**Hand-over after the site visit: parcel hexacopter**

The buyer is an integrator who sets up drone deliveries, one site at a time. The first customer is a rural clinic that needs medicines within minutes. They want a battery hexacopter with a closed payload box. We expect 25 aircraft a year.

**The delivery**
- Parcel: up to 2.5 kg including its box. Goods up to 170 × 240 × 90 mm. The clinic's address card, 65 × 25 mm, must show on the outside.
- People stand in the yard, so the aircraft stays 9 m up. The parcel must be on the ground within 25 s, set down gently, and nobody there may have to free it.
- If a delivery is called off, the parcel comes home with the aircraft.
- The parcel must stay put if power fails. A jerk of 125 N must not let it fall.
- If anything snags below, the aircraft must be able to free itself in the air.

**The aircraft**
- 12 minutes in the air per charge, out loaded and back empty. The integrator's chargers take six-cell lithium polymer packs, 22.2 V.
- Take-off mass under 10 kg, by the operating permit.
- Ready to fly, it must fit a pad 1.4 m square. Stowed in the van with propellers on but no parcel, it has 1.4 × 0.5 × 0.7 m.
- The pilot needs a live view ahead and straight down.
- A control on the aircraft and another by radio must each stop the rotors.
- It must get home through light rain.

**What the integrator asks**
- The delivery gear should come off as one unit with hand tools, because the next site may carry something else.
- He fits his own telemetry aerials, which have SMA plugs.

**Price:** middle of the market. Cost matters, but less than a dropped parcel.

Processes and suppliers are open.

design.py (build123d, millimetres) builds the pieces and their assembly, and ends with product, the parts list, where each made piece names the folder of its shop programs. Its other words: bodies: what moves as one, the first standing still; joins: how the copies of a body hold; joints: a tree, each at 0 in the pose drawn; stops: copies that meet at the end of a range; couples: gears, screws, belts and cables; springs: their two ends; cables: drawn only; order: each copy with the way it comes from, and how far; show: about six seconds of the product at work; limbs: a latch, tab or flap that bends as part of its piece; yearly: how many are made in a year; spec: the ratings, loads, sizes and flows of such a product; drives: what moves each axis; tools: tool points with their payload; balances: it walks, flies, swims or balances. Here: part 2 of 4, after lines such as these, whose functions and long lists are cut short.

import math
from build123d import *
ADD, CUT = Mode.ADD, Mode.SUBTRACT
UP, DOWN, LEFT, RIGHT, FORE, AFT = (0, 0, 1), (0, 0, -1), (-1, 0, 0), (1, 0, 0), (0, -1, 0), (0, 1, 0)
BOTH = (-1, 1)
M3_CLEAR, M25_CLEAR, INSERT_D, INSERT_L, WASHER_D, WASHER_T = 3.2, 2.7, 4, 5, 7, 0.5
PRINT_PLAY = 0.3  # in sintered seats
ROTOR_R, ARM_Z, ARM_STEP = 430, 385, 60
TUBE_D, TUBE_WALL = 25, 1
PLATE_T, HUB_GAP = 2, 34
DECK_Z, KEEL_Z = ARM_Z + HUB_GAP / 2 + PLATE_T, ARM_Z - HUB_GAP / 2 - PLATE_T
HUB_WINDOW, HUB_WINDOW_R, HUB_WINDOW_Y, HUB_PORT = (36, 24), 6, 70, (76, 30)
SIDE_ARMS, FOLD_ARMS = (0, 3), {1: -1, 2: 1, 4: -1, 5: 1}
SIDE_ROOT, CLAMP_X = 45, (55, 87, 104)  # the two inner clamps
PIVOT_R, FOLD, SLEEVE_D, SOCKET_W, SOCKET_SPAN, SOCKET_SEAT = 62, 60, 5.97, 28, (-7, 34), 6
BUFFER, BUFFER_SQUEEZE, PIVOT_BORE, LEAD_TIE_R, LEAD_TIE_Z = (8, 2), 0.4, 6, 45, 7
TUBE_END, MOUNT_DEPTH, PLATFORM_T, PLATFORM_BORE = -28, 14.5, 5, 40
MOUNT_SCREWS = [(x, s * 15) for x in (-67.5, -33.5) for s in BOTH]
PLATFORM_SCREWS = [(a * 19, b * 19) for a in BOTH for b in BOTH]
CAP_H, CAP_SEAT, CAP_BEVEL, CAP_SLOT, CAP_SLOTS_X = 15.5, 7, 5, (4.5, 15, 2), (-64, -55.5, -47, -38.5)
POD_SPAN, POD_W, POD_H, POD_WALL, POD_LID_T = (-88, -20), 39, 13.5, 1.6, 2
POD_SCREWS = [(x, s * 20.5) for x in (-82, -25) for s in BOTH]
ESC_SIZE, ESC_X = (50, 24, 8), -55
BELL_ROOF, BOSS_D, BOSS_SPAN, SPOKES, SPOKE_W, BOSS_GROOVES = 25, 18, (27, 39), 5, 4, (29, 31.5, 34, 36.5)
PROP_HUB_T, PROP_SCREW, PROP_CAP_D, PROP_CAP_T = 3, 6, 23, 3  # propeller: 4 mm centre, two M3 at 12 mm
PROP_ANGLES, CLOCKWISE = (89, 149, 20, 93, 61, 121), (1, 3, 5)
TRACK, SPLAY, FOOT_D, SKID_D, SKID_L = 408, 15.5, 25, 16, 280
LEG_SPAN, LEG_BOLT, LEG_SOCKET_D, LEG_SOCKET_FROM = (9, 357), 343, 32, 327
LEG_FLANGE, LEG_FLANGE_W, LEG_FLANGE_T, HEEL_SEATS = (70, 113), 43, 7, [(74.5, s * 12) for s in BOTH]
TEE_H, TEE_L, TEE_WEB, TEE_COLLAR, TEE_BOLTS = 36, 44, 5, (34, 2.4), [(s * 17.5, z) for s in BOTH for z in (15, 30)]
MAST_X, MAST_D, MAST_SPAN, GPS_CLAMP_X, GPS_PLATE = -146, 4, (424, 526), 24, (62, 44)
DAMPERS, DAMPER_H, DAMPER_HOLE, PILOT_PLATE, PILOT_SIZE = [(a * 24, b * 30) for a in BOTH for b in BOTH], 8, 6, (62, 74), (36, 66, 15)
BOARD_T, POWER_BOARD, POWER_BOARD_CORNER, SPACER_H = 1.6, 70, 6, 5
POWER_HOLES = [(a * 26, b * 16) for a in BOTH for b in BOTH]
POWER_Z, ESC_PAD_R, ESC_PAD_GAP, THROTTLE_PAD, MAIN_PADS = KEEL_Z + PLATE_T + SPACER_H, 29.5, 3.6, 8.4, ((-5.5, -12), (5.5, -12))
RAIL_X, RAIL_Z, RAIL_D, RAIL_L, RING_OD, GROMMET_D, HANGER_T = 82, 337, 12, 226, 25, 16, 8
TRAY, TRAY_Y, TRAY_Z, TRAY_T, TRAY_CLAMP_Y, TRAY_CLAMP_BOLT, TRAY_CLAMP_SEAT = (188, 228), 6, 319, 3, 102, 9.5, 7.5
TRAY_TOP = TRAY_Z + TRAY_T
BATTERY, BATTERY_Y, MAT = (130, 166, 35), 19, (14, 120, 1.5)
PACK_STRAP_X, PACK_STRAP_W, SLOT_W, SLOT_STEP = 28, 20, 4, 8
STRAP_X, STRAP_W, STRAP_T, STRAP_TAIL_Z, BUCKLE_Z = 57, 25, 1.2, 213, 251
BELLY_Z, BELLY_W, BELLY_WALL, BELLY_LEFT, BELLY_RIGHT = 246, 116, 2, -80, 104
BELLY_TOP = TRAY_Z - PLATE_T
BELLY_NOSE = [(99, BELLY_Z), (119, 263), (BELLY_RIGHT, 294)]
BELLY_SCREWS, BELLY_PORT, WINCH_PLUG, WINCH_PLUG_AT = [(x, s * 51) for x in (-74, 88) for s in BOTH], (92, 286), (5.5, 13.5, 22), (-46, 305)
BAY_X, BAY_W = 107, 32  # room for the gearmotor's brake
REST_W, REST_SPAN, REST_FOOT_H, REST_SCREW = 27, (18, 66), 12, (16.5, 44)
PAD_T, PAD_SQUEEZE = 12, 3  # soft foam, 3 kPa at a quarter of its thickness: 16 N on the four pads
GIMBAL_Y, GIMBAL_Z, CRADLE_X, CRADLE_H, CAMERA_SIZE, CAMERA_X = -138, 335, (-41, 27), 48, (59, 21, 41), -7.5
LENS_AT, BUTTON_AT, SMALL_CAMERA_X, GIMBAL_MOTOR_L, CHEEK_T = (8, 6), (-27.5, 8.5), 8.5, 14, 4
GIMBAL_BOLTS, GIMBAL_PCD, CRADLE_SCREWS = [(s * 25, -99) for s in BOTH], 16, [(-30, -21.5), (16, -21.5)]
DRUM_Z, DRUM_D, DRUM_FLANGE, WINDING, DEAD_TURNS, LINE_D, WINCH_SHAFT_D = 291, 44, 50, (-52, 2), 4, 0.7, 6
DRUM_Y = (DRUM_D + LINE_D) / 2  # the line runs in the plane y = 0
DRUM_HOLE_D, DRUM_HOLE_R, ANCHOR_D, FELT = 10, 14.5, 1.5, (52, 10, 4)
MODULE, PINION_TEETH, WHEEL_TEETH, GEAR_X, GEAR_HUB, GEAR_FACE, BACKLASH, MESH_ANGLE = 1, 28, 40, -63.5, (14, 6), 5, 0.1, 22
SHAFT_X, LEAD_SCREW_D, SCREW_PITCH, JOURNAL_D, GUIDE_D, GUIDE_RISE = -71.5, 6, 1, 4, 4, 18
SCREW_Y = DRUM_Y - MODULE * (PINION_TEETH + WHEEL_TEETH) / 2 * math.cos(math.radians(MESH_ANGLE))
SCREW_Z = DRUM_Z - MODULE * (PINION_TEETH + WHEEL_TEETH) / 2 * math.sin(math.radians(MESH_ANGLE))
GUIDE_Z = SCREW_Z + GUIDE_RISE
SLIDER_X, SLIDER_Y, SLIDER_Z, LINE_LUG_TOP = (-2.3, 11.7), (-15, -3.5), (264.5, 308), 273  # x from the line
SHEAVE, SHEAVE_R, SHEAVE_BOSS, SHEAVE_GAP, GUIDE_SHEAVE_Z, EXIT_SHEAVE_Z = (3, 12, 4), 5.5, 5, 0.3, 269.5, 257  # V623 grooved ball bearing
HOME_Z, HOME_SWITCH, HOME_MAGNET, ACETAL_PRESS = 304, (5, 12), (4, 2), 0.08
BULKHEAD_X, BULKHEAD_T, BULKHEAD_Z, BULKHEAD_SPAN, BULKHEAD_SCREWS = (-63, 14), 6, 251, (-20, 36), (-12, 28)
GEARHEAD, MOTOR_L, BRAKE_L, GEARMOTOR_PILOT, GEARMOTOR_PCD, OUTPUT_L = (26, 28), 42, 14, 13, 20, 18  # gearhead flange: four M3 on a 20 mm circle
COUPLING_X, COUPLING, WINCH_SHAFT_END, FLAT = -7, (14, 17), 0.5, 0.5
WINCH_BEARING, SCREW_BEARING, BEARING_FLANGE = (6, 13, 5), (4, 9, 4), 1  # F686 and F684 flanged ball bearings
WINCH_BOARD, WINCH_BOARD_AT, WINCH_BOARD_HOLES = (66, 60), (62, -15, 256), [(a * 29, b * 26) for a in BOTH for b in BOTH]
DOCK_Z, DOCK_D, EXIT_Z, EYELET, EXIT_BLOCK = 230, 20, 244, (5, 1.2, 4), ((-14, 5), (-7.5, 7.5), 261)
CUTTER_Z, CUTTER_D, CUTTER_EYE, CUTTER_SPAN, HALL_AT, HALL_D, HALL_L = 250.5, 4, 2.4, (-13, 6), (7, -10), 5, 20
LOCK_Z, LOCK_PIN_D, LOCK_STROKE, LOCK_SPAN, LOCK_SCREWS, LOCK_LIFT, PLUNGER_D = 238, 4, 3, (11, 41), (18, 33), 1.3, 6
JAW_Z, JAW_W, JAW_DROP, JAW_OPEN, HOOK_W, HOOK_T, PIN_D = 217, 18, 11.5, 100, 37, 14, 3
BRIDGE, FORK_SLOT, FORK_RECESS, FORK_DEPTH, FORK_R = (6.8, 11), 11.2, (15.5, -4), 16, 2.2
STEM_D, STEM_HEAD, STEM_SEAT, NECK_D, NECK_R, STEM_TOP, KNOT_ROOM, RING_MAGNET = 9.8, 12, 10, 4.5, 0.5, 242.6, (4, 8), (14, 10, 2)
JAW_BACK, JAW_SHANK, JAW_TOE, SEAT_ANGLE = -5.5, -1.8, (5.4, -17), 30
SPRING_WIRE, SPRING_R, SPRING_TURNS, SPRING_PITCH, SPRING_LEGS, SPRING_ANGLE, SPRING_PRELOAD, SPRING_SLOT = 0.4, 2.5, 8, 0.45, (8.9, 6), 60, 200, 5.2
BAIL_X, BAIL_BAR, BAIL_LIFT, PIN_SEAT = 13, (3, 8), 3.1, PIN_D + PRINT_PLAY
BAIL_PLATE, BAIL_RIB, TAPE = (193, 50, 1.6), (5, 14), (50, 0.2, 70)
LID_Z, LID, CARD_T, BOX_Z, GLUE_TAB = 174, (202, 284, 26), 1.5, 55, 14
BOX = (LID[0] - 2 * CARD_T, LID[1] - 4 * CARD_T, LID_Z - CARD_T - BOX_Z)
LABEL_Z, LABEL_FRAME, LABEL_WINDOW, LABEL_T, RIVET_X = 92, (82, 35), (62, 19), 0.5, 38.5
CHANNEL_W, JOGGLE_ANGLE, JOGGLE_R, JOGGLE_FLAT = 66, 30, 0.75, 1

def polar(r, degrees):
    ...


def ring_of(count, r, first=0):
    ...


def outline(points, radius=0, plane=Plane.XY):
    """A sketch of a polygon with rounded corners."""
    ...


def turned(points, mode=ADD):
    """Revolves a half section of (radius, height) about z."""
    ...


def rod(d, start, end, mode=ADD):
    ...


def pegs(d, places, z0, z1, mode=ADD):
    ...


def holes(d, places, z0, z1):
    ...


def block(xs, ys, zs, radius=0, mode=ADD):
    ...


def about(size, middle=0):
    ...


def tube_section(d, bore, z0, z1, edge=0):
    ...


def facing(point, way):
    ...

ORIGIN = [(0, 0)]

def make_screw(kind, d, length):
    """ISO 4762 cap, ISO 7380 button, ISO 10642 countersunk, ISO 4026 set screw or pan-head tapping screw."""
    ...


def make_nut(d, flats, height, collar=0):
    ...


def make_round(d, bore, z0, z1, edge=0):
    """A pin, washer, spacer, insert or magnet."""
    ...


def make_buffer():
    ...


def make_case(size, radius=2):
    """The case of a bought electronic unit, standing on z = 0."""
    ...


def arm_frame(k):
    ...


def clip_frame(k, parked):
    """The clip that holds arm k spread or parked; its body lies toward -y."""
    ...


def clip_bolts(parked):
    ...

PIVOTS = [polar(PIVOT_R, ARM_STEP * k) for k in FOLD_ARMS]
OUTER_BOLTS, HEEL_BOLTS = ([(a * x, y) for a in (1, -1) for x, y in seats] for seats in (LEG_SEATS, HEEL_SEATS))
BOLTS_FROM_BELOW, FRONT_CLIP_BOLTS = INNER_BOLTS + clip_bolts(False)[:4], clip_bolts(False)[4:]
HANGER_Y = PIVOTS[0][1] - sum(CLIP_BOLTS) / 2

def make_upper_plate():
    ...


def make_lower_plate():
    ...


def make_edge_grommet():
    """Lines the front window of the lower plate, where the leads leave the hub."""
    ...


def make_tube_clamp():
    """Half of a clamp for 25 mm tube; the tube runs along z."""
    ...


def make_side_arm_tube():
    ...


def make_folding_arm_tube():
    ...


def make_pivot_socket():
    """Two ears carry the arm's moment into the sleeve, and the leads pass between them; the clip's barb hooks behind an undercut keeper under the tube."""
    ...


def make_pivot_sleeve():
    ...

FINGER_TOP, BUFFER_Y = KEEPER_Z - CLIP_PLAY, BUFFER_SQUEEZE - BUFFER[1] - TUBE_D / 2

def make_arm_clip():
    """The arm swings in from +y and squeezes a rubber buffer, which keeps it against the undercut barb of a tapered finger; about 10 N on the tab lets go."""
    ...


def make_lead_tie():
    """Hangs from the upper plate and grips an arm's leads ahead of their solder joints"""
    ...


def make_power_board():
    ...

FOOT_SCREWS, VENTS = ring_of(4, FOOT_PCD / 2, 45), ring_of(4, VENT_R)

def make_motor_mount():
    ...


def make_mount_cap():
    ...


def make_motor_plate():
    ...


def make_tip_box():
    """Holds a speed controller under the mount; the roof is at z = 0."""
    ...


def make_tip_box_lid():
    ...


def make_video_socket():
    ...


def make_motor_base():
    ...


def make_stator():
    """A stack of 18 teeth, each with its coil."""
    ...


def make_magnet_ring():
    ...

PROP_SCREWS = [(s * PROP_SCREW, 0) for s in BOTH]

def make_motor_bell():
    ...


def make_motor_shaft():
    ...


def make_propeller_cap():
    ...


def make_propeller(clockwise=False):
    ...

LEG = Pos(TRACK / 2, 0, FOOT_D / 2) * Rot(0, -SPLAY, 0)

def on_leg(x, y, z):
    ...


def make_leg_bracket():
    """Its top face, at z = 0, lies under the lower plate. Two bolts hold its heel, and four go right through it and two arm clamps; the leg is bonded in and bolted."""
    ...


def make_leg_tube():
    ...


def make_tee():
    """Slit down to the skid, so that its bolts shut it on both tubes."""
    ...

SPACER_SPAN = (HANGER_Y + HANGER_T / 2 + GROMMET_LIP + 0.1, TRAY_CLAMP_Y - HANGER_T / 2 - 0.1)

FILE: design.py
def make_rail_spacer():
    """Keeps the rail from sliding through its grommets"""
    return make_round(RAIL_D + 3.5, RAIL_D + 0.5, 0, SPACER_SPAN[1] - SPACER_SPAN[0], 0.4)


def make_tray_clamp():
    """A slit ring on the rail; one bolt shuts it and holds the tray."""
    sole = TRAY_TOP - RAIL_Z
    with BuildPart() as clamp:
        rod(RING_OD, (0, -HANGER_T / 2, 0), (0, HANGER_T / 2, 0))
        block((-RING_OD / 2 - 0.5, 8), about(HANGER_T), (sole, TRAY_CLAMP_SEAT))
        rod(RAIL_D, (0, -HANGER_T, 0), (0, HANGER_T, 0), CUT)
        block((-RING_OD, 0), about(HANGER_T), about(1), mode=CUT)
        holes(INSERT_D, [(-TRAY_CLAMP_BOLT, 0)], TRAY_CLAMP_SEAT - INSERT_L, RING_OD)
        holes(M3_CLEAR, [(-TRAY_CLAMP_BOLT, 0)], sole, RING_OD)
    return clamp.part


TRAY_BOLTS = [(a * (RAIL_X - TRAY_CLAMP_BOLT), b * TRAY_CLAMP_Y) for a in (1, -1) for b in BOTH]


def make_battery_tray():
    with BuildPart() as tray:
        with BuildSketch():
            with Locations((0, TRAY_Y)):
                RectangleRounded(*TRAY, 5)
            with GridLocations(2 * STRAP_X, BELLY_W + STRAP_T, 2, 2):
                SlotOverall(STRAP_W + SLOT_W, SLOT_W, mode=CUT)
            with Locations((0, BATTERY_Y)):
                for out in (0, SLOT_STEP):
                    with GridLocations(2 * PACK_STRAP_X, BATTERY[1] + STRAP_T + 2 * out, 2, 2):
                        SlotOverall(PACK_STRAP_W + SLOT_W, SLOT_W, mode=CUT)
            with GridLocations(64, 52, 2, 2):
                RectangleRounded(48, 38, 8, mode=CUT)
        extrude(amount=TRAY_T)
        holes(M3_CLEAR, TRAY_BOLTS + BELLY_SCREWS + GIMBAL_BOLTS, 0, TRAY_T)
    return tray.part


def make_battery_mat():
    """Keeps the pack from creeping sideways"""
    with BuildPart() as mat:
        block(about(MAT[0]), about(MAT[1]), (0, MAT[2]), 3)
    return mat.part


def make_battery():
    with BuildPart() as battery:
        block(about(BATTERY[0]), about(BATTERY[1]), (0, BATTERY[2]))
        fillet(battery.edges(), 4)
    return battery.part


def make_strap():
    """A loop round battery tray and winch housing, with its loose tail."""
    height, front = TRAY_TOP - BELLY_Z, -BELLY_W / 2 - STRAP_T
    with BuildPart() as strap:
        for more, mode in ((STRAP_T, ADD), (0, CUT)):
            with BuildSketch(Plane.YZ) as loop:
                with Locations((0, height / 2)):
                    Rectangle(BELLY_W + 2 * more, height + 2 * more)
                fillet(loop.vertices().group_by(Axis.Y)[0], 4 + more)
                fillet(loop.vertices().group_by(Axis.Y)[-1], 1 + more)
            extrude(amount=STRAP_W / 2, both=True, mode=mode)
        block(about(STRAP_W), (front - STRAP_T, front), (STRAP_TAIL_Z - BELLY_Z, 26))
    return strap.part


def make_battery_strap():
    """Over the pack, with an eye round a web of the tray at each end; the eye at the tail is a hook-and-loop flap. The pack's underside is at z = 0"""
    t, (_, length, height), under = STRAP_T, BATTERY, -STRAP_T - TRAY_T
    with BuildPart() as strap:
        with BuildSketch(Plane.YZ):
            RectangleRounded(length + 2 * t, 2 * (height + t), 4 + t)
            RectangleRounded(length, 2 * height, 4, mode=CUT)
            Rectangle(2 * length, 2 * height, align=(Align.CENTER, Align.MAX), mode=CUT)
            for s in BOTH:
                eye = [(0, under - t), (SLOT_STEP + t, under - t), (SLOT_STEP + t, 0), (2 * t, 13), (2 * t, 26), (0, 26)]
                opening = [(t, under), (SLOT_STEP, under), (SLOT_STEP, -0.4), (t, 12.6)]
                for points, mode in ((eye, ADD), (opening, CUT)):
                    add(outline([(s * (length / 2 + y), z) for y, z in points]), mode=mode)
        extrude(amount=PACK_STRAP_W / 2, both=True)
    return strap.part


def make_buckle():
    with BuildPart() as buckle:
        with BuildSketch():
            RectangleRounded(STRAP_W + 7, 21, 4)
            with GridLocations(0, 8.5, 1, 2):
                RectangleRounded(STRAP_W + 0.5, 5.5, 1, mode=CUT)
        extrude(amount=3.5)
    return buckle.part


def make_main_plug():
    with BuildPart() as plug:
        block(about(20), about(10), about(44), 2.5)
        with BuildSketch():
            Rectangle(22, 12)
            RectangleRounded(19, 9, 2, mode=CUT)
        extrude(amount=0.4, both=True, mode=CUT)
    return plug.part


def make_winch_plug():
    with BuildPart() as plug:
        block((0, WINCH_PLUG[0]), about(WINCH_PLUG[1]), about(WINCH_PLUG[2]), 1.5)
        block((WINCH_PLUG[0] - 0.5, WINCH_PLUG[0]), about(WINCH_PLUG[1]), about(0.6), mode=CUT)
    return plug.part


PLUG_AT, BALANCE_PLUG = (0, -TUBE_D / 2 - 5, 286), (6, 8, 18)


def make_cable_tie():
    """Round the leg and both battery plugs."""
    def held(more):
        with BuildSketch() as sketch:
            Circle(TUBE_D / 2 + more)
            with Locations((BALANCE_PLUG[0] / 2, PLUG_AT[1])):
                RectangleRounded(20 + BALANCE_PLUG[0] + 2 * more, 10 + 2 * more, 1 + more)
            extra = outline([(-10 - more, PLUG_AT[1]), (10 + BALANCE_PLUG[0] + more, PLUG_AT[1]), (TUBE_D / 2 + more, 0), (-TUBE_D / 2 - more, 0)])
            add(extra)
        return sketch.sketch
    with BuildPart() as tie:
        extrude(held(1), 3.6)
        extrude(held(0), 3.6, mode=CUT)
    return tie.part


# Cameras: the tilt axis runs along x through the origin

CRADLE_BACK, TILT_SENSOR = CAMERA_SIZE[1] / 2 + PRINT_PLAY, (18, 14, 3)
CAMERA_FLOOR = CRADLE_H / 2 - 2 - CAMERA_SIZE[2]
GIMBAL_SCREWS = [(0, s * GIMBAL_PCD / 2) for s in BOTH]


def make_camera_cradle():
    front, top = -CAMERA_SIZE[1] / 2 - 2, CRADLE_H / 2
    with BuildPart() as cradle:
        block(CRADLE_X, (front, CRADLE_BACK), about(CRADLE_H))
        fillet(cradle.edges().filter_by(Axis.Y), 2)
        block(about(CAMERA_SIZE[0] + 0.6, CAMERA_X), (front + 2, CRADLE_BACK), (CAMERA_FLOOR, top - 1.5), mode=CUT)
        block((CRADLE_X[0], -8), (front, CRADLE_BACK), (top - 2.5, top), mode=CUT)
        for (x, z), d in ((LENS_AT, 22.5), (BUTTON_AT, 13)):
            rod(d, (x, front, z), (x, 0, z), CUT)
        rod(PIN_SEAT, (CRADLE_X[0], 0, 0), (0, 0, 0), CUT)
        for y, z in GIMBAL_SCREWS:
            rod(M25_CLEAR, (0, y, z), (CRADLE_X[1], y, z), CUT)
            rod(5.2, (CRADLE_X[0], y, z), (CRADLE_X[1] - 2.5, y, z), CUT)
        for x, z in CRADLE_SCREWS:
            rod(1.7, (x, CRADLE_BACK - 7, z), (x, CRADLE_BACK, z), CUT)
    return cradle.part


def make_cradle_back():
    with BuildPart() as back:
        extrude(outline([(-36, -CRADLE_H / 2), (22, -CRADLE_H / 2), (22, 12), (-36, 12)], 2, Plane.XZ), -1.6)
        for x, z in CRADLE_SCREWS:
            rod(2.4, (x, 0, z), (x, 1.6, z), CUT)
    return back.part


def make_action_camera():
    front, top = -CAMERA_SIZE[1] / 2, CAMERA_FLOOR + CAMERA_SIZE[2]
    with BuildPart() as camera:
        block(about(CAMERA_SIZE[0], CAMERA_X), about(CAMERA_SIZE[1]), (CAMERA_FLOOR, top))
        fillet(camera.edges().filter_by(Axis.Y), 2)
        rod(12, (BUTTON_AT[0], front, BUTTON_AT[1]), (BUTTON_AT[0], front - 2.4, BUTTON_AT[1]))
        pegs(12, [(-24, 0)], top, top + 0.8)
        rod(12, (LENS_AT[0], front, LENS_AT[1]), (LENS_AT[0], front + 5, LENS_AT[1]), CUT)
    return camera.part


def make_lens(d, length, mount, ring=0):
    with BuildPart() as lens:
        if ring:  # knurled locking ring
            pegs(ring, ORIGIN, 0, 4)
            holes(1.2, ring_of(28, ring / 2), 0, 4)
        pegs(12, ORIGIN, -mount, 0)  # M12 x 0.5 lens mount
        turned([(0, 0), (d / 2, 0), (d / 2, length - 1), (d / 2 - 1, length), (0.36 * d, length), (0.32 * d, length - 2), (0.18 * d, length - 1), (0, length - 0.6)])
    return lens.part


def make_small_camera():
    with BuildPart() as camera:
        block(about(31), about(14), (0, 22), 1.5)
        block(about(16), (-2, 5), (22, 25), 0.5)
        rod(12, (0, -7, 12), (0, -2, 12), CUT)
    return camera.part


def make_gimbal_motor(length):
    """The bell or the base of the gimbal motor, with its mounting face at z = 0."""
    with BuildPart() as half:
        turned(tube_section(32, 0, 0, length, 0.8))
        holes(2.5, GIMBAL_SCREWS, 0, 4.5)
    return half.part


CHEEKS = (CRADLE_X[0] - 0.5 - CHEEK_T, CRADLE_X[1] + GIMBAL_MOTOR_L)


def make_camera_bracket():
    sole, bolts = TRAY_TOP - GIMBAL_Z, [(x, y - GIMBAL_Y) for x, y in GIMBAL_BOLTS]
    near, far = about(14, bolts[0][1])
    with BuildPart() as bracket:
        block((CHEEKS[0], CHEEKS[1] + CHEEK_T), (near, far), (sole, sole + 4))
        for x in CHEEKS:
            extrude(outline([(0, sole), (far, sole), (far, sole + 8), (0, -sole)], plane=Plane.YZ.offset(x)), CHEEK_T)
            rod(-2 * sole, (x, 0, 0), (x + CHEEK_T, 0, 0))
        holes(M3_CLEAR, bolts, sole, sole + 4)
        rod(PIN_SEAT, (CHEEKS[0], 0, 0), (0, 0, 0), CUT)
        for y, z in GIMBAL_SCREWS:
            rod(M25_CLEAR, (0, y, z), (CHEEKS[1] + CHEEK_T, y, z), CUT)
            rod(5.2, (CHEEKS[1] + 2.4, y, z), (CHEEKS[1] + CHEEK_T, y, z), CUT)
    return bracket.part


def make_gimbal_controller():
    with BuildPart() as unit:
        block((0, 21), about(20), about(13), 1)
        rod(9, (8, -10, 0), (8, -11, 0))
    return unit.part


# Winch

BULKHEAD_FEET = [(x + BULKHEAD_T / 2, y) for x in BULKHEAD_X for y in BULKHEAD_SCREWS]
REST_SCREWS = [(a * STRAP_X + c * REST_SCREW[0], b * REST_SCREW[1]) for a in BOTH for b in BOTH for c in BOTH]
WINCH_BOARD_SCREWS = [(WINCH_BOARD_AT[0] + x, WINCH_BOARD_AT[1] + y) for x, y in WINCH_BOARD_HOLES]
BULKHEAD_SEAT, SOLENOID_WIRE, LOCK_BORE = BELLY_Z + 2.6, (0, 48), LOCK_PIN_D + 0.05


def make_winch_housing():
    floor, bore, sheave = BELLY_Z + BELLY_WALL, STEM_D / 2 + PRINT_PLAY / 2 + 0.1, (SHEAVE[1] / 2 + SHEAVE_GAP, SHEAVE[2] / 2)
    (xs, ys, top), eyelet = EXIT_BLOCK, (EYELET[0] + PRINT_PLAY) / 2
    with BuildPart() as housing:
        extrude(outline([(BELLY_LEFT, BELLY_TOP), (BELLY_LEFT, BELLY_Z), *BELLY_NOSE, (BELLY_RIGHT, BELLY_TOP)], plane=Plane.XZ), BELLY_W / 2, both=True)
        fillet([e for e in housing.edges() if e.center().Z < BELLY_TOP - 1], 4)
        room = housing.part - offset(amount=-BELLY_WALL, openings=housing.faces().sort_by(Axis.Z)[-1], mode=Mode.PRIVATE)
        block((BELLY_RIGHT - 8, BAY_X), about(BAY_W, DRUM_Y), (DRUM_Z - 10, BELLY_TOP), 4)
        add(room, mode=CUT)
        block((BELLY_RIGHT - 8, BAY_X - BELLY_WALL), about(BAY_W - 2 * BELLY_WALL, DRUM_Y), (DRUM_Z - BAY_W / 2, BELLY_TOP), 2, CUT)
        for x, y in BELLY_SCREWS:
            block(about(9, x), (y * 0.91, math.copysign(BELLY_W / 2 - 1, y)), (BELLY_TOP - 12, BELLY_TOP))
        holes(INSERT_D, BELLY_SCREWS, BELLY_TOP - INSERT_L, BELLY_TOP)
        holes(M3_CLEAR, BELLY_SCREWS, BELLY_TOP - 9, BELLY_TOP)
        # Cross ribs with a channel for each bulkhead
        for x in BULKHEAD_X:
            block((x - 1.7, x + BULKHEAD_T + 1.7), about(BELLY_W - BELLY_WALL - 1), (floor - 1, BULKHEAD_Z + 2))
        pegs(8, REST_SCREWS, floor - 1, BELLY_Z + 8)
        for x in BULKHEAD_X:
            block((x - 0.3, x + BULKHEAD_T + 0.3), (BULKHEAD_SPAN[0] - 0.3, BULKHEAD_SPAN[1] + 0.3), (BULKHEAD_Z, BELLY_Z + 9), mode=CUT)
        holes(M3_CLEAR, BULKHEAD_FEET, BELLY_Z, BULKHEAD_Z)
        holes(6.2, BULKHEAD_FEET, BELLY_Z, BULKHEAD_SEAT)
        holes(INSERT_D, REST_SCREWS, BELLY_Z, BELLY_Z + INSERT_L)
        holes(M3_CLEAR, REST_SCREWS, BELLY_Z, BELLY_Z + INSERT_L + 1.5)
        pegs(6, WINCH_BOARD_SCREWS, floor - 1, WINCH_BOARD_AT[2])
        holes(1.7, WINCH_BOARD_SCREWS, floor + 1, WINCH_BOARD_AT[2])
        # Block for the exit sheave; the end wall of its slot keeps the line in the groove
        block(xs, ys, (floor - 1, top), 2)
        block(about(2 * sheave[0], -SHEAVE_R), about(2 * sheave[1] + 1.4), (CUTTER_Z, top), mode=CUT)
        for s in BOTH:
            rod(SHEAVE_BOSS + 0.2, (-SHEAVE_R, s * (sheave[1] + 0.2), EXIT_SHEAVE_Z), (-SHEAVE_R, s * (sheave[1] + 1), EXIT_SHEAVE_Z))
        rod(PIN_SEAT, (-SHEAVE_R, ys[0], EXIT_SHEAVE_Z), (-SHEAVE_R, ys[1], EXIT_SHEAVE_Z), CUT)
        # Dock for the hook, with fairlead, cutter, lock and Hall switch
        pegs(DOCK_D, ORIGIN, DOCK_Z, floor)
        pegs(HALL_D + 4, [HALL_AT], DOCK_Z, floor)
        turned([(0, DOCK_Z), (8.4, DOCK_Z), (7.4, DOCK_Z + LOCK_LIFT), (bore, DOCK_Z + 2.8), (bore, EXIT_Z), (eyelet + 0.9, EXIT_Z), (eyelet + 0.9, EXIT_Z + 1),
                (eyelet, EXIT_Z + 1), (eyelet, CUTTER_Z), (0, CUTTER_Z)], CUT)
        rod(CUTTER_D + PRINT_PLAY, (0, ys[0], CUTTER_Z), (0, CUTTER_SPAN[1], CUTTER_Z), CUT)
        rod(LOCK_BORE, (0, 0, LOCK_Z), (0, DOCK_D / 2 + 0.5, LOCK_Z), CUT)
        holes(HALL_D + PRINT_PLAY, [HALL_AT], DOCK_Z, floor)
        holes(M3_CLEAR, [(0, y) for y in LOCK_SCREWS], BELLY_Z, floor)
        holes(6, [SOLENOID_WIRE], BELLY_Z, floor)
        rod(12, (BELLY_PORT[0], -BELLY_W / 2, BELLY_PORT[1]), (BELLY_PORT[0], 3 - BELLY_W / 2, BELLY_PORT[1]), CUT)
    return housing.part


def make_winch_lid():
    side, (front, back) = BELLY_W / 2, about(BAY_W, DRUM_Y)
    bay = [(BELLY_RIGHT, front - 2), (BAY_X, front + 2), (BAY_X, back - 2), (BELLY_RIGHT, back + 2)]
    with BuildPart() as lid:
        extrude(outline([(BELLY_LEFT, side), (BELLY_LEFT, -side), (BELLY_RIGHT, -side), *bay, (BELLY_RIGHT, side)], 4), PLATE_T)
        holes(M3_CLEAR, BELLY_SCREWS, 0, PLATE_T)
    return lid.part


def make_line_keeper():
    """Felt under the lid; it presses on the winding, so that a slack line keeps its lay."""
    with BuildPart() as felt:
        block(about(FELT[0]), about(FELT[1]), (0, FELT[2]), 1)
    return felt.part


PAD_TOP = PAD_T - PAD_SQUEEZE


def make_rest_pad():
    with BuildPart() as pad:
        block(about(REST_W), about(REST_SPAN[1] - REST_SPAN[0]), (0, PAD_T), 1.5)
    return pad.part


def make_box_rest(hand=1):
    """Its pad stands on the lid at z = 0, with the toe toward -y; hand: the side of its outer wall."""
    (near, far), top, side = REST_SPAN, BELLY_Z - LID_Z, REST_W / 2
    pad, ears = top - STRAP_T - 0.2, [(s * REST_SCREW[0], -REST_SCREW[1]) for s in BOTH]
    with BuildPart() as rest:
        block(about(REST_W), (-far, -near), (PAD_TOP, REST_FOOT_H), 1.5)
        block((side - 3, side), (-BELLY_W / 2, -near), (REST_FOOT_H - 1, pad))
        block(about(REST_W), (-near - 2.5, -near), (REST_FOOT_H - 1, pad))
        block(about(REST_W), (-BELLY_W / 2, -near), (pad - 3, pad))
        rib = [(side - 1, 38), (side - 1, 32), (-5, REST_FOOT_H - 1), (-10, REST_FOOT_H - 1)]
        extrude(outline(rib, plane=Plane.XZ.offset(far - 3)), -12)
        block(about(2 * REST_SCREW[0] + 8), about(12, -REST_SCREW[1]), (top - 5, top), 3)
        block(about(STRAP_W + 0.6), (-far, 0), (pad, top), mode=CUT)
        holes(M3_CLEAR, ears, top - 5, top)
        if hand < 0:
            mirror(about=Plane.YZ, mode=Mode.REPLACE)
    return rest.part


BULKHEAD_OUTLINE = [(BULKHEAD_SPAN[0], BULKHEAD_Z), (BULKHEAD_SPAN[1], BULKHEAD_Z), (BULKHEAD_SPAN[1], DRUM_Z + 13), (0, HOME_Z + 6), (BULKHEAD_SPAN[0], HOME_Z + 6)]
PILOT_D, PILOT_DEPTH, JOURNAL_PLAY, BEARING_SEAT, SCREW_SEAT = 2.2, 12.5, 0.06, WINCH_BEARING[1] - 0.04, SCREW_BEARING[1] - 0.04
GUIDE_L, GUIDE_PRESS, GUIDE_SEAT, GUIDE_DEPTH = 80, GUIDE_D - ACETAL_PRESS, GUIDE_D + 0.1, 3.8  # the guide rod is pressed into one bulkhead
GEARMOTOR_SCREWS, GEARMOTOR_L = ring_of(4, GEARMOTOR_PCD / 2, 45), GEARHEAD[1] + MOTOR_L + BRAKE_L


def bulkhead_blank():
    """Lies in the product's y and z, as its own x and y."""
    with BuildPart() as blank:
        extrude(outline(BULKHEAD_OUTLINE, 3), BULKHEAD_T)
        holes(18, [(11, 267)], 0, BULKHEAD_T)
        for y in BULKHEAD_SCREWS:
            rod(PILOT_D, (y, BULKHEAD_Z, BULKHEAD_T / 2), (y, BULKHEAD_Z + PILOT_DEPTH, BULKHEAD_T / 2), CUT)
    return blank.part


def make_bulkhead():
    with BuildPart() as bulkhead:
        add(bulkhead_blank())
        holes(BEARING_SEAT, [(DRUM_Y, DRUM_Z)], 0, BULKHEAD_T)
        holes(JOURNAL_D, [(SCREW_Y, SCREW_Z)], 0, BULKHEAD_T)
        holes(HOME_SWITCH[0] - ACETAL_PRESS, [(SCREW_Y, HOME_Z)], 0, BULKHEAD_T)
        holes(GUIDE_PRESS, [(SCREW_Y, GUIDE_Z)], 0, BULKHEAD_T)
    return bulkhead.part


def make_motor_bulkhead():
    """Its ball bearing takes the line's side pull on the lead screw."""
    with BuildPart() as bulkhead:
        add(bulkhead_blank())
        holes(GEARMOTOR_PILOT + 0.05, [(DRUM_Y, DRUM_Z)], 0, BULKHEAD_T)
        holes(M3_CLEAR, [(DRUM_Y + y, DRUM_Z + z) for y, z in GEARMOTOR_SCREWS], 0, BULKHEAD_T)
        holes(SCREW_SEAT, [(SCREW_Y, SCREW_Z)], 0, BULKHEAD_T)
        holes(GUIDE_SEAT, [(SCREW_Y, GUIDE_Z)], 0, GUIDE_DEPTH)
    return bulkhead.part


def make_gearmotor():
    """Gearhead, motor, and a spring-applied brake that holds 3.2 N m at the drum without power."""
    (d, head), pilot = GEARHEAD, GEARMOTOR_PILOT / 2
    with BuildPart() as motor:
        turned([(3.1, -2), (pilot, -2), (pilot, 0), (d / 2, 0), (d / 2, GEARMOTOR_L - 1), (d / 2 - 1, GEARMOTOR_L), (0, GEARMOTOR_L), (0, 8), (3.1, 8)])
        for z in (head, head + MOTOR_L):
            turned(tube_section(d + 1, d - 1, *about(0.6, z)), CUT)
        holes(3, GEARMOTOR_SCREWS, 0, 6)
    return motor.part


def flat(d, z0, z1):
    """A flat for a set screw on the +x side of a shaft."""
    block((d / 2 - FLAT, d), about(d), (z0, z1), mode=CUT)


def make_gearmotor_shaft():
    with BuildPart() as shaft:
        turned(tube_section(WINCH_SHAFT_D, 0, -OUTPUT_L, 7.9, 0.3))
        flat(WINCH_SHAFT_D, -OUTPUT_L, 10 - OUTPUT_L)
    return shaft.part


DRUM_MIDDLE, SET_SCREW_Z, FLAT_L, CROSS_HOLE = sum(WINDING) / 2, 3, 7, PIN_D - 0.02
WINCH_SHAFT_L = WINCH_SHAFT_END - SHAFT_X


def make_drum_shaft():
    with BuildPart() as shaft:
        turned(tube_section(WINCH_SHAFT_D, 0, 0, WINCH_SHAFT_L, 0.3))
        flat(WINCH_SHAFT_D, 0, FLAT_L)
        flat(WINCH_SHAFT_D, WINCH_SHAFT_L - FLAT_L, WINCH_SHAFT_L)
        rod(CROSS_HOLE, (-4, 0, DRUM_MIDDLE - SHAFT_X), (4, 0, DRUM_MIDDLE - SHAFT_X), CUT)
    return shaft.part


DRUM_HALF, DRUM_END = (WINDING[1] - WINDING[0]) / 2, DRUM_MIDDLE - BULKHEAD_X[0] - BULKHEAD_T - BEARING_FLANGE

DRUM_FACE, DRUM_BORE, DRUM_HOLES, LINE_ANCHOR = DRUM_HALF + 2, WINCH_SHAFT_D + 0.05, ring_of(4, DRUM_HOLE_R, 45), (*polar(DRUM_D / 2, 45), DRUM_HALF - 1)
DRUM_HUB = [(4, -DRUM_END), (4, -DRUM_FACE), (DRUM_FLANGE / 2, -DRUM_FACE)]
COUPLING_SCREWS = (4, COUPLING[1] - 4)
POCKET_D, POCKET_Z = COUPLING[0] + 0.1, COUPLING_X - 0.5 - DRUM_MIDDLE


def make_drum():
    """The coupling lies in a pocket at the motor's end. The line is knotted inside the barrel, behind the dead turns."""
    flange, barrel = DRUM_FLANGE / 2, DRUM_D / 2
    with BuildPart() as drum:
        turned([(0, -DRUM_END), *DRUM_HUB, (flange, -DRUM_HALF), (barrel, -DRUM_HALF), (barrel, DRUM_HALF), (flange, DRUM_HALF), (flange, DRUM_FACE), (0, DRUM_FACE)])
        holes(DRUM_BORE, ORIGIN, -DRUM_END, DRUM_FACE)
        holes(POCKET_D, ORIGIN, POCKET_Z, DRUM_FACE)
        rod(CROSS_HOLE, (-DRUM_D, 0, 0), (DRUM_D, 0, 0), CUT)
        holes(DRUM_HOLE_D, DRUM_HOLES, -DRUM_FACE, DRUM_FACE)
        rod(ANCHOR_D, LINE_ANCHOR, (*DRUM_HOLES[0], LINE_ANCHOR[2]), CUT)
    return drum.part


def make_coupling():
    with BuildPart() as coupling:
        turned(tube_section(COUPLING[0], WINCH_SHAFT_D, 0, COUPLING[1], 0.4))
        for z, s in zip(COUPLING_SCREWS, (1, -1)):
            rod(3, (0, 0, z), (s * COUPLING[0], 0, z), CUT)
    return coupling.part


def gear_teeth(teeth):
    """Involute teeth of 20 degrees, the first on +x."""
    pitch = MODULE * teeth / 2
    base, root, tip = pitch * math.cos(math.radians(20)), pitch - 1.25 * MODULE, pitch + MODULE

    def half(r):
        roll = [math.tan(a) - a for a in (math.radians(20), math.acos(min(base / r, 1)))]
        return math.degrees((math.pi * MODULE / 2 - BACKLASH) / (2 * pitch) + roll[0] - roll[1])
    with BuildSketch(Plane.XY.offset(GEAR_HUB[1])) as sketch:
        with BuildLine():
            for a in (360 * k / teeth for k in range(teeth)):
                for s in BOTH:
                    ThreePointArc(*[polar(r, a + s * half(r)) for r in (root, pitch, tip)])
                Line(polar(tip, a - half(tip)), polar(tip, a + half(tip)))
                Line(polar(root, a + half(root)), polar(root, a + 360 / teeth - half(root)))
        make_face()
    return sketch.sketch


def make_gear(teeth, bore):
    with BuildPart() as gear:
        extrude(gear_teeth(teeth), GEAR_FACE)
        pegs(GEAR_HUB[0], ORIGIN, 0, GEAR_HUB[1])
        holes(bore, ORIGIN, 0, GEAR_HUB[1] + GEAR_FACE)
        rod(3, (0, 0, SET_SCREW_Z), (GEAR_HUB[0], 0, SET_SCREW_Z), CUT)
    return gear.part


def make_drum_gear():
    return make_gear(PINION_TEETH, WINCH_SHAFT_D)


def make_guide_gear():
    return make_gear(WHEEL_TEETH, JOURNAL_D)


THREAD_SPAN = (BULKHEAD_X[0] + BULKHEAD_T + 0.3 - SHAFT_X, BULKHEAD_X[1] - BEARING_FLANGE - SHAFT_X)
LEAD_SCREW_L = BULKHEAD_X[1] + BULKHEAD_T - SHAFT_X


def make_lead_screw():
    with BuildPart() as screw:
        turned(tube_section(JOURNAL_D - JOURNAL_PLAY, 0, 0, THREAD_SPAN[1], 0.3))
        turned(tube_section(JOURNAL_D, 0, THREAD_SPAN[1] - 1, LEAD_SCREW_L, 0.3))
        turned(tube_section(LEAD_SCREW_D, 0, *THREAD_SPAN, 0.6))
        flat(JOURNAL_D, 0, FLAT_L)
    return screw.part


LINE_LUG_X, SHEAVE_Y = SHEAVE_R - SHEAVE[1] / 2 - SHEAVE_GAP, about(SHEAVE[2])


def make_line_guide():
    """The line comes down from the drum at x = 0 and turns round a sheave on the boss; a lug keeps it in the groove."""
    with BuildPart() as slider:
        block(SLIDER_X, SLIDER_Y, SLIDER_Z)
        block((SLIDER_X[0], LINE_LUG_X), (SLIDER_Y[1], SHEAVE_Y[1]), (SLIDER_Z[0], LINE_LUG_TOP))
        rod(SHEAVE_BOSS, (SHEAVE_R, SLIDER_Y[1], GUIDE_SHEAVE_Z), (SHEAVE_R, SHEAVE_Y[0], GUIDE_SHEAVE_Z))
        rod(3, (SHEAVE_R, SLIDER_Y[0], GUIDE_SHEAVE_Z), (SHEAVE_R, 0, GUIDE_SHEAVE_Z), CUT)
        for d, z, end in ((LEAD_SCREW_D, SCREW_Z, SLIDER_X[1]), (GUIDE_SEAT, GUIDE_Z, SLIDER_X[1]), (HOME_MAGNET[0] - ACETAL_PRESS, HOME_Z, SLIDER_X[0] + HOME_MAGNET[1] + 0.6)):
            rod(d, (SLIDER_X[0], SCREW_Y, z), (end, SCREW_Y, z), CUT)
    return slider.part


def make_eyelet():
    """The last and narrowest guide of the line, with a trumpet mouth at z = 0."""
    r, bore, length = EYELET[0] / 2, EYELET[1] / 2, EYELET[2]
    with BuildPart() as eyelet:
        with BuildSketch(Plane.XZ):
            with BuildLine():
                Polyline((bore + 2, 0), (r + 0.8, 0), (r + 0.8, 1), (r, 1), (r, length), (bore + 0.5, length), (bore, length - 1), (bore, 2))
                RadiusArc((bore, 2), (bore + 2, 0), -2)
            make_face()
        revolve(axis=Axis.Z)
    return eyelet.part


def make_winch_board():
    with BuildPart() as board:
        block(about(WINCH_BOARD[0]), about(WINCH_BOARD[1]), (0, BOARD_T))
        holes(M25_CLEAR, WINCH_BOARD_HOLES, 0, BOARD_T)
    return board.part


def make_solenoid():
    """Its plunger runs along y through the origin, with more play than the pin has in the dock, which so takes the load."""
    top = BELLY_Z - LOCK_Z
    with BuildPart() as solenoid:
        block(about(16), LOCK_SPAN, (-6.5, top), 1)
        rod(PLUNGER_D + 0.3, (0, LOCK_SPAN[0], 0), (0, LOCK_SPAN[1] - 7 + LOCK_STROKE, 0), CUT)
        holes(3, [(0, y) for y in LOCK_SCREWS], top - 3.3, top)
    return solenoid.part


def make_lock_pin():
    r, tip, shoulder = LOCK_PIN_D / 2, NECK_D / 2 + 0.2, DOCK_D / 2 + 0.3
    with BuildPart() as pin:
        turned([(0, tip), (r - 0.3, tip), (r, tip + 0.3), (r, shoulder), (PLUNGER_D / 2, shoulder), (PLUNGER_D / 2, LOCK_SPAN[1] - 7), (0, LOCK_SPAN[1] - 7)])
    return pin.part


def make_line_cutter():
    """A ceramic cartridge along y. Sheave and fairlead hold the line in the middle of its eye, clear of the heating coil that lines it."""
    with BuildPart() as cutter:
        rod(CUTTER_D, *[(0, y, 0) for y in CUTTER_SPAN])
        holes(CUTTER_EYE, ORIGIN, *about(CUTTER_D))
    return cutter.part


# Hook and parcel

FORK_HALF = [(HOOK_W / 2, BRIDGE[1]), (HOOK_W / 2, -FORK_DEPTH), (FORK_RECESS[0], -FORK_DEPTH), FORK_RECESS, (FORK_SLOT, FORK_RECESS[1]), (FORK_SLOT, BRIDGE[0])]
STEM_SINK = STEM_HEAD + 0.4


def make_hook():
    """A steel fork, whose weight draws the empty line taut; the jaw's pin runs along x through the origin."""
    with BuildPart() as hook:
        with BuildSketch(Plane.XZ) as fork:
            add(outline(FORK_HALF + [(-x, z) for x, z in FORK_HALF[::-1]]))
            fillet([v for v in fork.vertices() if (abs(round(v.X, 1)), round(v.Y, 1)) in (FORK_HALF[0], FORK_RECESS, FORK_HALF[-1])], FORK_R)
        extrude(amount=HOOK_T / 2, both=True)
        with Locations(Plane((0, 0, BRIDGE[0]), z_dir=DOWN)):
            CounterSinkHole(STEM_SEAT / 2, STEM_SINK / 2, counter_sink_angle=90)
        rod(CROSS_HOLE, (-HOOK_W, 0, 0), (HOOK_W, 0, 0), CUT)
    return hook.part


STEM_END, NECK_SPAN = STEM_TOP - JAW_Z, (LOCK_Z - JAW_Z - LOCK_PIN_D / 2 - LOCK_LIFT, LOCK_Z - JAW_Z + LOCK_PIN_D / 2)
STEM_PROFILE = [(STEM_D / 2 - 1.2, STEM_END), (STEM_D / 2, STEM_END - 1.2), (STEM_D / 2, BRIDGE[0] + (STEM_SINK - STEM_D) / 2), (STEM_HEAD / 2, BRIDGE[0] + 0.2), (STEM_HEAD / 2, BRIDGE[0])]


def make_hook_stem():
    """Hardened; its countersunk head carries the fork, and the shoulder over its neck rests on the lock pin"""
    with BuildPart() as stem:
        turned([(0, STEM_END), *STEM_PROFILE, (0, BRIDGE[0])])
        revolve(outline(tube_section(STEM_HEAD, NECK_D, *NECK_SPAN), NECK_R, Plane.XZ), Axis.Z, mode=CUT)
        holes(KNOT_ROOM[0], ORIGIN, BRIDGE[0], BRIDGE[0] + KNOT_ROOM[1])
        with Locations((0, 0, STEM_END)):
            CounterSinkHole(ANCHOR_D / 2, ANCHOR_D, counter_sink_angle=90)
    return stem.part


def make_hook_jaw():
    """The bail's pin lies in a V under the pivot, so that the load keeps it shut; unloaded, its spring swings it right out of the way and holds it there."""
    def seat(y):
        return y, (abs(y) * math.sin(math.radians(SEAT_ANGLE)) - PIN_D / 2) / math.cos(math.radians(SEAT_ANGLE)) - JAW_DROP
    lip, leg = seat(JAW_TOE[0] - 0.8), -SPRING_R - SPRING_WIRE / 2
    side = [(JAW_BACK, JAW_TOE[1]), JAW_TOE, (JAW_TOE[0], lip[1]), lip, seat(0), seat(JAW_SHANK), (JAW_SHANK, -6.2), (3, -4.5), (6, 0), (6, BRIDGE[0]), (3.5, BRIDGE[0]), (1, 5), (-3, 5), (JAW_BACK, 2.5)]
    with BuildPart() as jaw:
        extrude(outline(side, plane=Plane.YZ), JAW_W / 2, both=True)
        rod(7, (PRINT_PLAY - FORK_SLOT, 0, 0), (FORK_SLOT - PRINT_PLAY, 0, 0))
        block(about(SPRING_SLOT), (leg, HOOK_T), (-SPRING_LEGS[1] - 0.5, BRIDGE[0]), mode=CUT)
        block(about(SPRING_SLOT), (JAW_BACK, 0), (-2, BRIDGE[0]), mode=CUT)
        rod(PIN_SEAT, (-HOOK_W, 0, 0), (HOOK_W, 0, 0), CUT)
    return jaw.part


SPRING_SWEEP = 360 * SPRING_TURNS + SPRING_ANGLE
SPRING_L = SPRING_PITCH * SPRING_SWEEP / 360
SPRING_HEELS = [Vector(-SPRING_L / 2, *polar(SPRING_R, 180 - SPRING_ANGLE)), Vector(SPRING_L / 2, -SPRING_R, 0)]
SPRING_TIPS = [heel + Vector(0, *polar(leg, angle)) for heel, leg, angle in zip(SPRING_HEELS, SPRING_LEGS, (90 - SPRING_ANGLE, -90))]


def make_jaw_spring():
    """One leg bears on the fork's bridge and one on the jaw's shank: 6.8 N mm shut, 3.4 open."""
    with BuildPart() as spring:
        for r, mode in ((SPRING_R + SPRING_WIRE / 2 + 0.01, ADD), (SPRING_R - SPRING_WIRE / 2 - 0.01, CUT)):
            rod(2 * r, *[(x, 0, 0) for x in about(SPRING_L + SPRING_WIRE + 0.02)], mode)
        for heel, tip in zip(SPRING_HEELS, SPRING_TIPS):
            rod(SPRING_WIRE, heel, tip)
    return spring.part


BAIL_PINS = (PIN_D / 2, JAW_Z - JAW_DROP - LID_Z)


def make_bail():
    """Its ribbed plate lies under the lid, whose top is at z = 0; it reaches to the box's walls and under the four rests."""
    (length, width, t), (rib, depth), reach = BAIL_PLATE, BAIL_RIB, REST_SPAN[1]
    under = -CARD_T - t
    with BuildPart() as bail:
        block(about(length), about(width), (under, -CARD_T), 6)
        extrude(outline([(-length / 2, under), (-length / 2, under - 4), (-STRAP_X / 2, under - depth), (STRAP_X / 2, under - depth), (length / 2, under - 4), (length / 2, under)], plane=Plane.XZ), rib / 2, both=True)
        for s in BOTH:
            block(about(REST_W, s * STRAP_X), (-reach, reach), (under, -CARD_T), 6)
            extrude(outline([(-reach, under), (-reach, under - 2), (0, under - 8), (reach, under - 2), (reach, under)], plane=Plane.YZ.offset(s * STRAP_X)), 1.25, both=True)
            block(about(BAIL_BAR[0], s * BAIL_X), about(BAIL_BAR[1]), (-CARD_T, BAIL_PINS[1]))
            rod(BAIL_BAR[1], *[(x, 0, BAIL_PINS[1]) for x in about(BAIL_BAR[0], s * BAIL_X)])
        for z in BAIL_PINS:
            rod(PIN_SEAT, (-20, 0, z), (20, 0, z), CUT)
    return bail.part


def folded_tray(width, length, height):
    """Card folded up from a floor at z = 0; the side walls' tabs turn in behind the end walls."""
    t, r = CARD_T, 2 * CARD_T
    x, y = width / 2, length / 2

    def channel(plane, span):
        with BuildSketch(plane) as sketch:
            with Locations((0, height)):
                RectangleRounded(2 * span, 2 * height, r)
                RectangleRounded(2 * (span - t), 2 * (height - t), r - t, mode=CUT)
            with Locations((0, 2 * height)):
                Rectangle(3 * span, 2 * height, mode=CUT)
        return sketch.sketch
    with BuildPart() as tray:
        extrude(channel(Plane.XZ, x), y - t - r - 0.05, both=True)
        extrude(channel(Plane.YZ, y), x - r, both=True)
        with BuildSketch(Plane.XY.offset(r + 1)):
            RectangleRounded(width, length - 2 * t - 0.1, r)
            RectangleRounded(width - 2 * t, length - 4 * t - 0.1, r - t, mode=CUT)
            Rectangle(width - 2 * (r + GLUE_TAB), length, mode=CUT)
        extrude(amount=height - r - 1)
    return tray.part


BOX_H, RIVET_HOLE, BAIL_SLOT = BOX[2] - CARD_T, 2.1, (BAIL_BAR[0] + 0.4, BAIL_BAR[1] + 0.4)
BOX_PLAN = (BOX[0] - 0.2, BOX[1] - 0.2)


def make_box():
    with BuildPart() as box:
        add(folded_tray(*BOX_PLAN, BOX_H))
        for s in BOTH:
            rod(RIVET_HOLE, (s * RIVET_X, -BOX[1], LABEL_Z - BOX_Z), (s * RIVET_X, 0, LABEL_Z - BOX_Z), CUT)
    return box.part


def make_box_lid():
    """Drawn upside down."""
    with BuildPart() as lid:
        add(folded_tray(*LID))
        for s in BOTH:
            block(about(BAIL_SLOT[0], s * BAIL_X), about(BAIL_SLOT[1]), (0, CARD_T), mode=CUT)
    return lid.part


def make_closing_tape():
    """Runs from the lid's skirt down the packed box's side, and carries the box"""
    (width, t, foot), hem = TAPE, LID_Z - LID[2]
    inside = [(LID[0] / 2, LID_Z - 2 * CARD_T), (LID[0] / 2, hem), (BOX_PLAN[0] / 2, hem - 8), (BOX_PLAN[0] / 2, foot)]
    with BuildPart() as tape:
        extrude(outline(inside + [(x + t, z) for x, z in inside[::-1]], plane=Plane.XZ), width / 2, both=True)
    return tape.part


JOGGLE = math.radians(JOGGLE_ANGLE)
JOGGLE_RUN = (2 * JOGGLE_R + LABEL_T) * math.sin(JOGGLE) + JOGGLE_FLAT * math.cos(JOGGLE)
JOGGLE_RISE = (2 * JOGGLE_R + LABEL_T) * (1 - math.cos(JOGGLE)) + JOGGLE_FLAT * math.sin(JOGGLE)


def label_frame_plan(longer=0):
    with BuildSketch() as plan:
        RectangleRounded(LABEL_FRAME[0] + longer, LABEL_FRAME[1], 3)
        SlotOverall(2 * RIVET_X + 12 + longer, 16)
        RectangleRounded(*LABEL_WINDOW, 1, mode=CUT)
        with GridLocations(2 * RIVET_X + longer, 0, 2, 1):
            Circle(RIVET_HOLE / 2, mode=CUT)
    return plan.sketch


def make_label_frame():
    """Joggled at both ends into a raised channel for the label."""
    top, end = CHANNEL_W / 2, LABEL_FRAME[0]
    with BuildPart() as frame:
        with BuildSketch(Plane.XZ):
            with BuildLine():
                for z, upper, lower in ((0, JOGGLE_R, JOGGLE_R + LABEL_T), (LABEL_T, JOGGLE_R + LABEL_T, JOGGLE_R)):
                    Line((0, JOGGLE_RISE + z), (top, JOGGLE_RISE + z))
                    crest = JernArc((top, JOGGLE_RISE + z), (1, 0), upper, -JOGGLE_ANGLE)
                    slope = PolarLine(crest @ 1, JOGGLE_FLAT, -JOGGLE_ANGLE)
                    Line(JernArc(slope @ 1, slope % 1, lower, JOGGLE_ANGLE) @ 1, (end, z))
                Line((0, JOGGLE_RISE), (0, JOGGLE_RISE + LABEL_T))
                Line((end, 0), (end, LABEL_T))
            make_face()
            mirror(about=Plane.YZ)
        extrude(amount=LABEL_FRAME[1], both=True)
        extrude(label_frame_plan(), JOGGLE_RISE + 2 * LABEL_T, mode=Mode.INTERSECT)
    return frame.part


def make_label():
    with BuildPart() as label:
        block(about(CHANNEL_W - 1), about(LABEL_WINDOW[1] + 6), (0, LABEL_T), 1)
    return label.part


# Places

ARMS = range(6)
FLIP, ALONG_X, ALONG_Y = Rot(180, 0, 0), Plane.YZ.location, Rot(-90, 0, 0)
TIPS = [arm_frame(k) * Pos(ROTOR_R, 0, 0) for k in ARMS]
ROTORS = [TIPS[k] * Rot(0, 0, PROP_ANGLES[k] - ARM_STEP * k) for k in ARMS]
SIDES = [Rot(0, 0, 0), Rot(0, 0, 180)]
LEGS = [side * LEG for side in SIDES]
SKID_ENDS = [side * Pos(TRACK / 2, 0, FOOT_D / 2) * Rot(90 * s, 0, 0) * Pos(0, 0, SKID_L / 2) for side in SIDES for s in (1, -1)]
HANGERS = [Pos(a * RAIL_X, b * HANGER_Y, RAIL_Z) * Rot(0, 0, 90 - 90 * a) for a in (1, -1) for b in BOTH]
GIMBAL, MAST = Pos(0, GIMBAL_Y, GIMBAL_Z), Pos(MAST_X, 0, 0)
MESH = (0, SCREW_Y - DRUM_Y, SCREW_Z - DRUM_Z)
DRUM = Plane((0, DRUM_Y, DRUM_Z), x_dir=MESH, z_dir=RIGHT).location
LEAD = Plane((0, SCREW_Y, SCREW_Z), x_dir=MESH, z_dir=RIGHT).location * Rot(0, 0, 180 / WHEEL_TEETH)
DRUM_BEARING, OUTPUT = DRUM * Pos(0, 0, DRUM_MIDDLE - DRUM_END) * FLIP, DRUM * Rot(0, 0, 180)
SCREW_END = LEAD * Pos(0, 0, BULKHEAD_X[1] - BEARING_FLANGE)
SHEAVES = [facing((WINDING[0] + SHEAVE_R, 0, GUIDE_SHEAVE_Z), FORE), facing((-SHEAVE_R, 0, EXIT_SHEAVE_Z), AFT)]
PACK_Z, LEG_SOLE = TRAY_TOP + STRAP_T, KEEL_Z - LEG_FLANGE_T
GEARMOTOR_X, POD_Z, PROP_Z = BULKHEAD_X[1] + BULKHEAD_T, -MOUNT_DEPTH - POD_H, BOSS_SPAN[1] + PROP_HUB_T
LABEL = Pos(0, -BOX_PLAN[1] / 2, LABEL_Z) * Rot(90, 0, 0)
PILOT_Z, VIDEO_SIZE = DECK_Z + DAMPER_H + PLATE_T, (40, 28, 7)
VIDEO = TIPS[4] * Pos(-42, 4, POD_Z - POD_LID_T) * FLIP


def at(places, z, turn=Location()):
    return [Pos(x, y, z) * turn for x, y in places]


def on(frames, *places):
    return [frame * place for frame in frames for place in places]


def copies(piece, places):
    return [place * piece for place in places]


def set_screw(frame, z, shaft_d):
    return frame * Pos(shaft_d / 2 - FLAT + 4, 0, z) * Rot(0, 90, 0)


SET_SCREWS = [set_screw(DRUM, GEAR_X - SET_SCREW_Z, WINCH_SHAFT_D), set_screw(DRUM, COUPLING_X + COUPLING_SCREWS[0], WINCH_SHAFT_D),
              set_screw(OUTPUT, COUPLING_X + COUPLING_SCREWS[1], WINCH_SHAFT_D), set_screw(LEAD, GEAR_X - SET_SCREW_Z, JOURNAL_D)]
CLIPS = [clip_frame(k, parked) for parked in (False, True) for k in FOLD_ARMS]
BLACK_TIPS, BLUE_TIPS = TIPS[:4], TIPS[4:]
CLAMP_STATIONS = [a * x for a in (1, -1) for x in CLAMP_X] + [MAST_X + s * GPS_CLAMP_X for s in BOTH]

if __name__ == "__main__":
    lock_nut, button_6, button_8, insert = make_nut(3, 5.5, 2.4, 1.6), make_screw("button", 3, 6), make_screw("button", 3, 8), make_round(INSERT_D, 3, -INSERT_L, 0)
    small_tapping, mount, cap = make_screw("tapping", 2.2, 6.5), make_motor_mount(), make_mount_cap()
    assembly = Compound(children=[
        Pos(0, 0, KEEL_Z) * make_lower_plate(),  # Lower plate-1
        Pos(0, 0, DECK_Z - PLATE_T) * make_upper_plate(),  # Upper plate-1
        Pos(0, -HUB_WINDOW_Y, KEEL_Z) * make_edge_grommet(),  # Edge grommet-1
        *copies(make_tube_clamp(), [Pos(x, 0, ARM_Z) * turn * ALONG_X for x in CLAMP_STATIONS for turn in (FLIP, Location())]),  # Tube clamp
        *copies(make_side_arm_tube(), [arm_frame(k) * Pos(SIDE_ROOT, 0, 0) * ALONG_X for k in SIDE_ARMS]),  # Side arm tube
        *copies(make_folding_arm_tube(), [arm_frame(k) * Pos(PIVOT_R + SOCKET_SEAT, 0, 0) * ALONG_X for k in FOLD_ARMS]),  # Folding arm tube
        *copies(make_pivot_socket(), [arm_frame(k) * Pos(PIVOT_R, 0, 0) for k in FOLD_ARMS]),  # Pivot socket
        *copies(make_pivot_sleeve(), at(PIVOTS, KEEL_Z + PLATE_T)),  # Pivot sleeve
        *copies(button_8, at(PIVOTS, KEEL_Z, FLIP) + at(PIVOTS, DECK_Z)),  # Pivot screw
        *copies(make_arm_clip(), CLIPS),  # Arm clip
        *copies(make_buffer(), on(CLIPS, facing((0, BUFFER_Y, 0), FORE))),  # Clip buffer
        *copies(make_screw("cap", 3, 45), at(BOLTS_FROM_BELOW, KEEL_Z, FLIP) + at(FRONT_CLIP_BOLTS + clip_bolts(True), DECK_Z)),  # Hub bolt
        *copies(lock_nut, at(BOLTS_FROM_BELOW, DECK_Z) + at(FRONT_CLIP_BOLTS, KEEL_Z, FLIP)),  # Hub nut
        *copies(make_lead_tie(), [arm_frame(k) * Pos(LEAD_TIE_R, 0, 0) for k in FOLD_ARMS]),  # Lead tie
        Pos(0, 0, POWER_Z) * make_power_board(),  # Power board-1
        *copies(make_round(6, M3_CLEAR, 0, SPACER_H), at(POWER_HOLES, KEEL_Z + PLATE_T)),  # Board spacer
        *copies(make_screw("button", 3, 14), at(POWER_HOLES, KEEL_Z, FLIP)),  # Board bolt
        *copies(lock_nut, at(POWER_HOLES, POWER_Z + BOARD_T)),  # Board nut

        *copies(mount, BLACK_TIPS),  # Motor mount
        *copies(mount, BLUE_TIPS),  # Front motor mount
        *copies(cap, BLACK_TIPS),  # Mount cap
        *copies(cap, BLUE_TIPS),  # Front mount cap
        *copies(make_screw("cap", 2.5, 12), on(TIPS, *at(MOUNT_SCREWS, CAP_SEAT))),  # Cap screw
        *copies(make_motor_plate(), TIPS),  # Motor plate
        *copies(make_screw("cap", 2.5, 6), on(TIPS, *at(PLATFORM_SCREWS, PLATE_T))),  # Plate screw
        *copies(make_tip_box(), on(TIPS, Pos(0, 0, -MOUNT_DEPTH))),  # Tip box
        *copies(make_screw("cap", 2.5, 6), on(TIPS, *at(MOUNT_SCREWS, -MOUNT_DEPTH - POD_WALL, FLIP))),  # Tip box screw
        *copies(make_case(ESC_SIZE), on(TIPS, Pos(ESC_X, 0, -MOUNT_DEPTH - POD_WALL) * FLIP)),  # Speed controller
        *copies(make_tip_box_lid(), on(TIPS, Pos(0, 0, POD_Z))),  # Tip box lid
        *copies(small_tapping, on(TIPS, *at(POD_SCREWS, POD_Z - POD_LID_T, FLIP))),  # Lid screw
        VIDEO * make_case(VIDEO_SIZE, 1),  # Video transmitter-1
        VIDEO * Pos(VIDEO_SIZE[0] / 2, -4, 4) * FLIP * make_video_socket(),  # Video socket-1

        *copies(make_motor_base(), TIPS),  # Motor base
        *copies(button_6, on(TIPS, *at(FOOT_SCREWS, 0, FLIP))),  # Motor screw
        *copies(make_stator(), TIPS),  # Stator
        *copies(make_magnet_ring(), ROTORS),  # Magnet ring
        *copies(make_motor_bell(), ROTORS),  # Motor bell
        *copies(make_motor_shaft(), ROTORS),  # Motor shaft
        *copies(make_propeller(), on(ROTORS[0::2], Pos(0, 0, PROP_Z - PROP_HUB_T / 2))),  # Anticlockwise propeller
        *copies(make_propeller(True), on(ROTORS[1::2], Pos(0, 0, PROP_Z - PROP_HUB_T / 2))),  # Clockwise propeller
        *copies(make_propeller_cap(), on(ROTORS, Pos(0, 0, PROP_Z))),  # Propeller cap
        *copies(make_screw("countersunk", 3, 12), on(ROTORS, *at(PROP_SCREWS, PROP_Z + PROP_CAP_T))),  # Propeller screw

        *copies(make_leg_bracket(), on(SIDES, Pos(0, 0, KEEL_Z))),  # Leg bracket
        *copies(make_screw("cap", 3, 50), at(OUTER_BOLTS, LEG_SOLE - WASHER_T, FLIP)),  # Bracket bolt
        *copies(make_screw("cap", 3, 14), at(HEEL_BOLTS, LEG_SOLE - WASHER_T, FLIP)),  # Heel bolt
        *copies(make_round(WASHER_D, M3_CLEAR, 0, WASHER_T), at(OUTER_BOLTS + HEEL_BOLTS, LEG_SOLE - WASHER_T)),  # Bracket washer
        *copies(lock_nut, at(OUTER_BOLTS, DECK_Z) + at(HEEL_BOLTS, KEEL_Z + PLATE_T)),  # Bracket nut
        *copies(make_leg_tube(), on(LEGS, Pos(0, 0, LEG_SPAN[0]))),  # Leg tube
        *copies(make_screw("cap", 3, 40), [facing((a * on_leg(0, 0, LEG_BOLT)[0], -LEG_SOCKET_D / 2 - 0.5, on_leg(0, 0, LEG_BOLT)[2]), FORE) for a in (1, -1)]),  # Leg bolt
        *copies(lock_nut, [facing((a * on_leg(0, 0, LEG_BOLT)[0], LEG_SOCKET_D / 2 + 0.5, on_leg(0, 0, LEG_BOLT)[2]), AFT) for a in (1, -1)]),  # Leg nut
        *copies(make_tee(), LEGS),  # Tee
        *copies(make_screw("button", 3, 16), on(LEGS, *[facing((TEE_WEB, y, z), RIGHT) for y, z in TEE_BOLTS])),  # Tee bolt
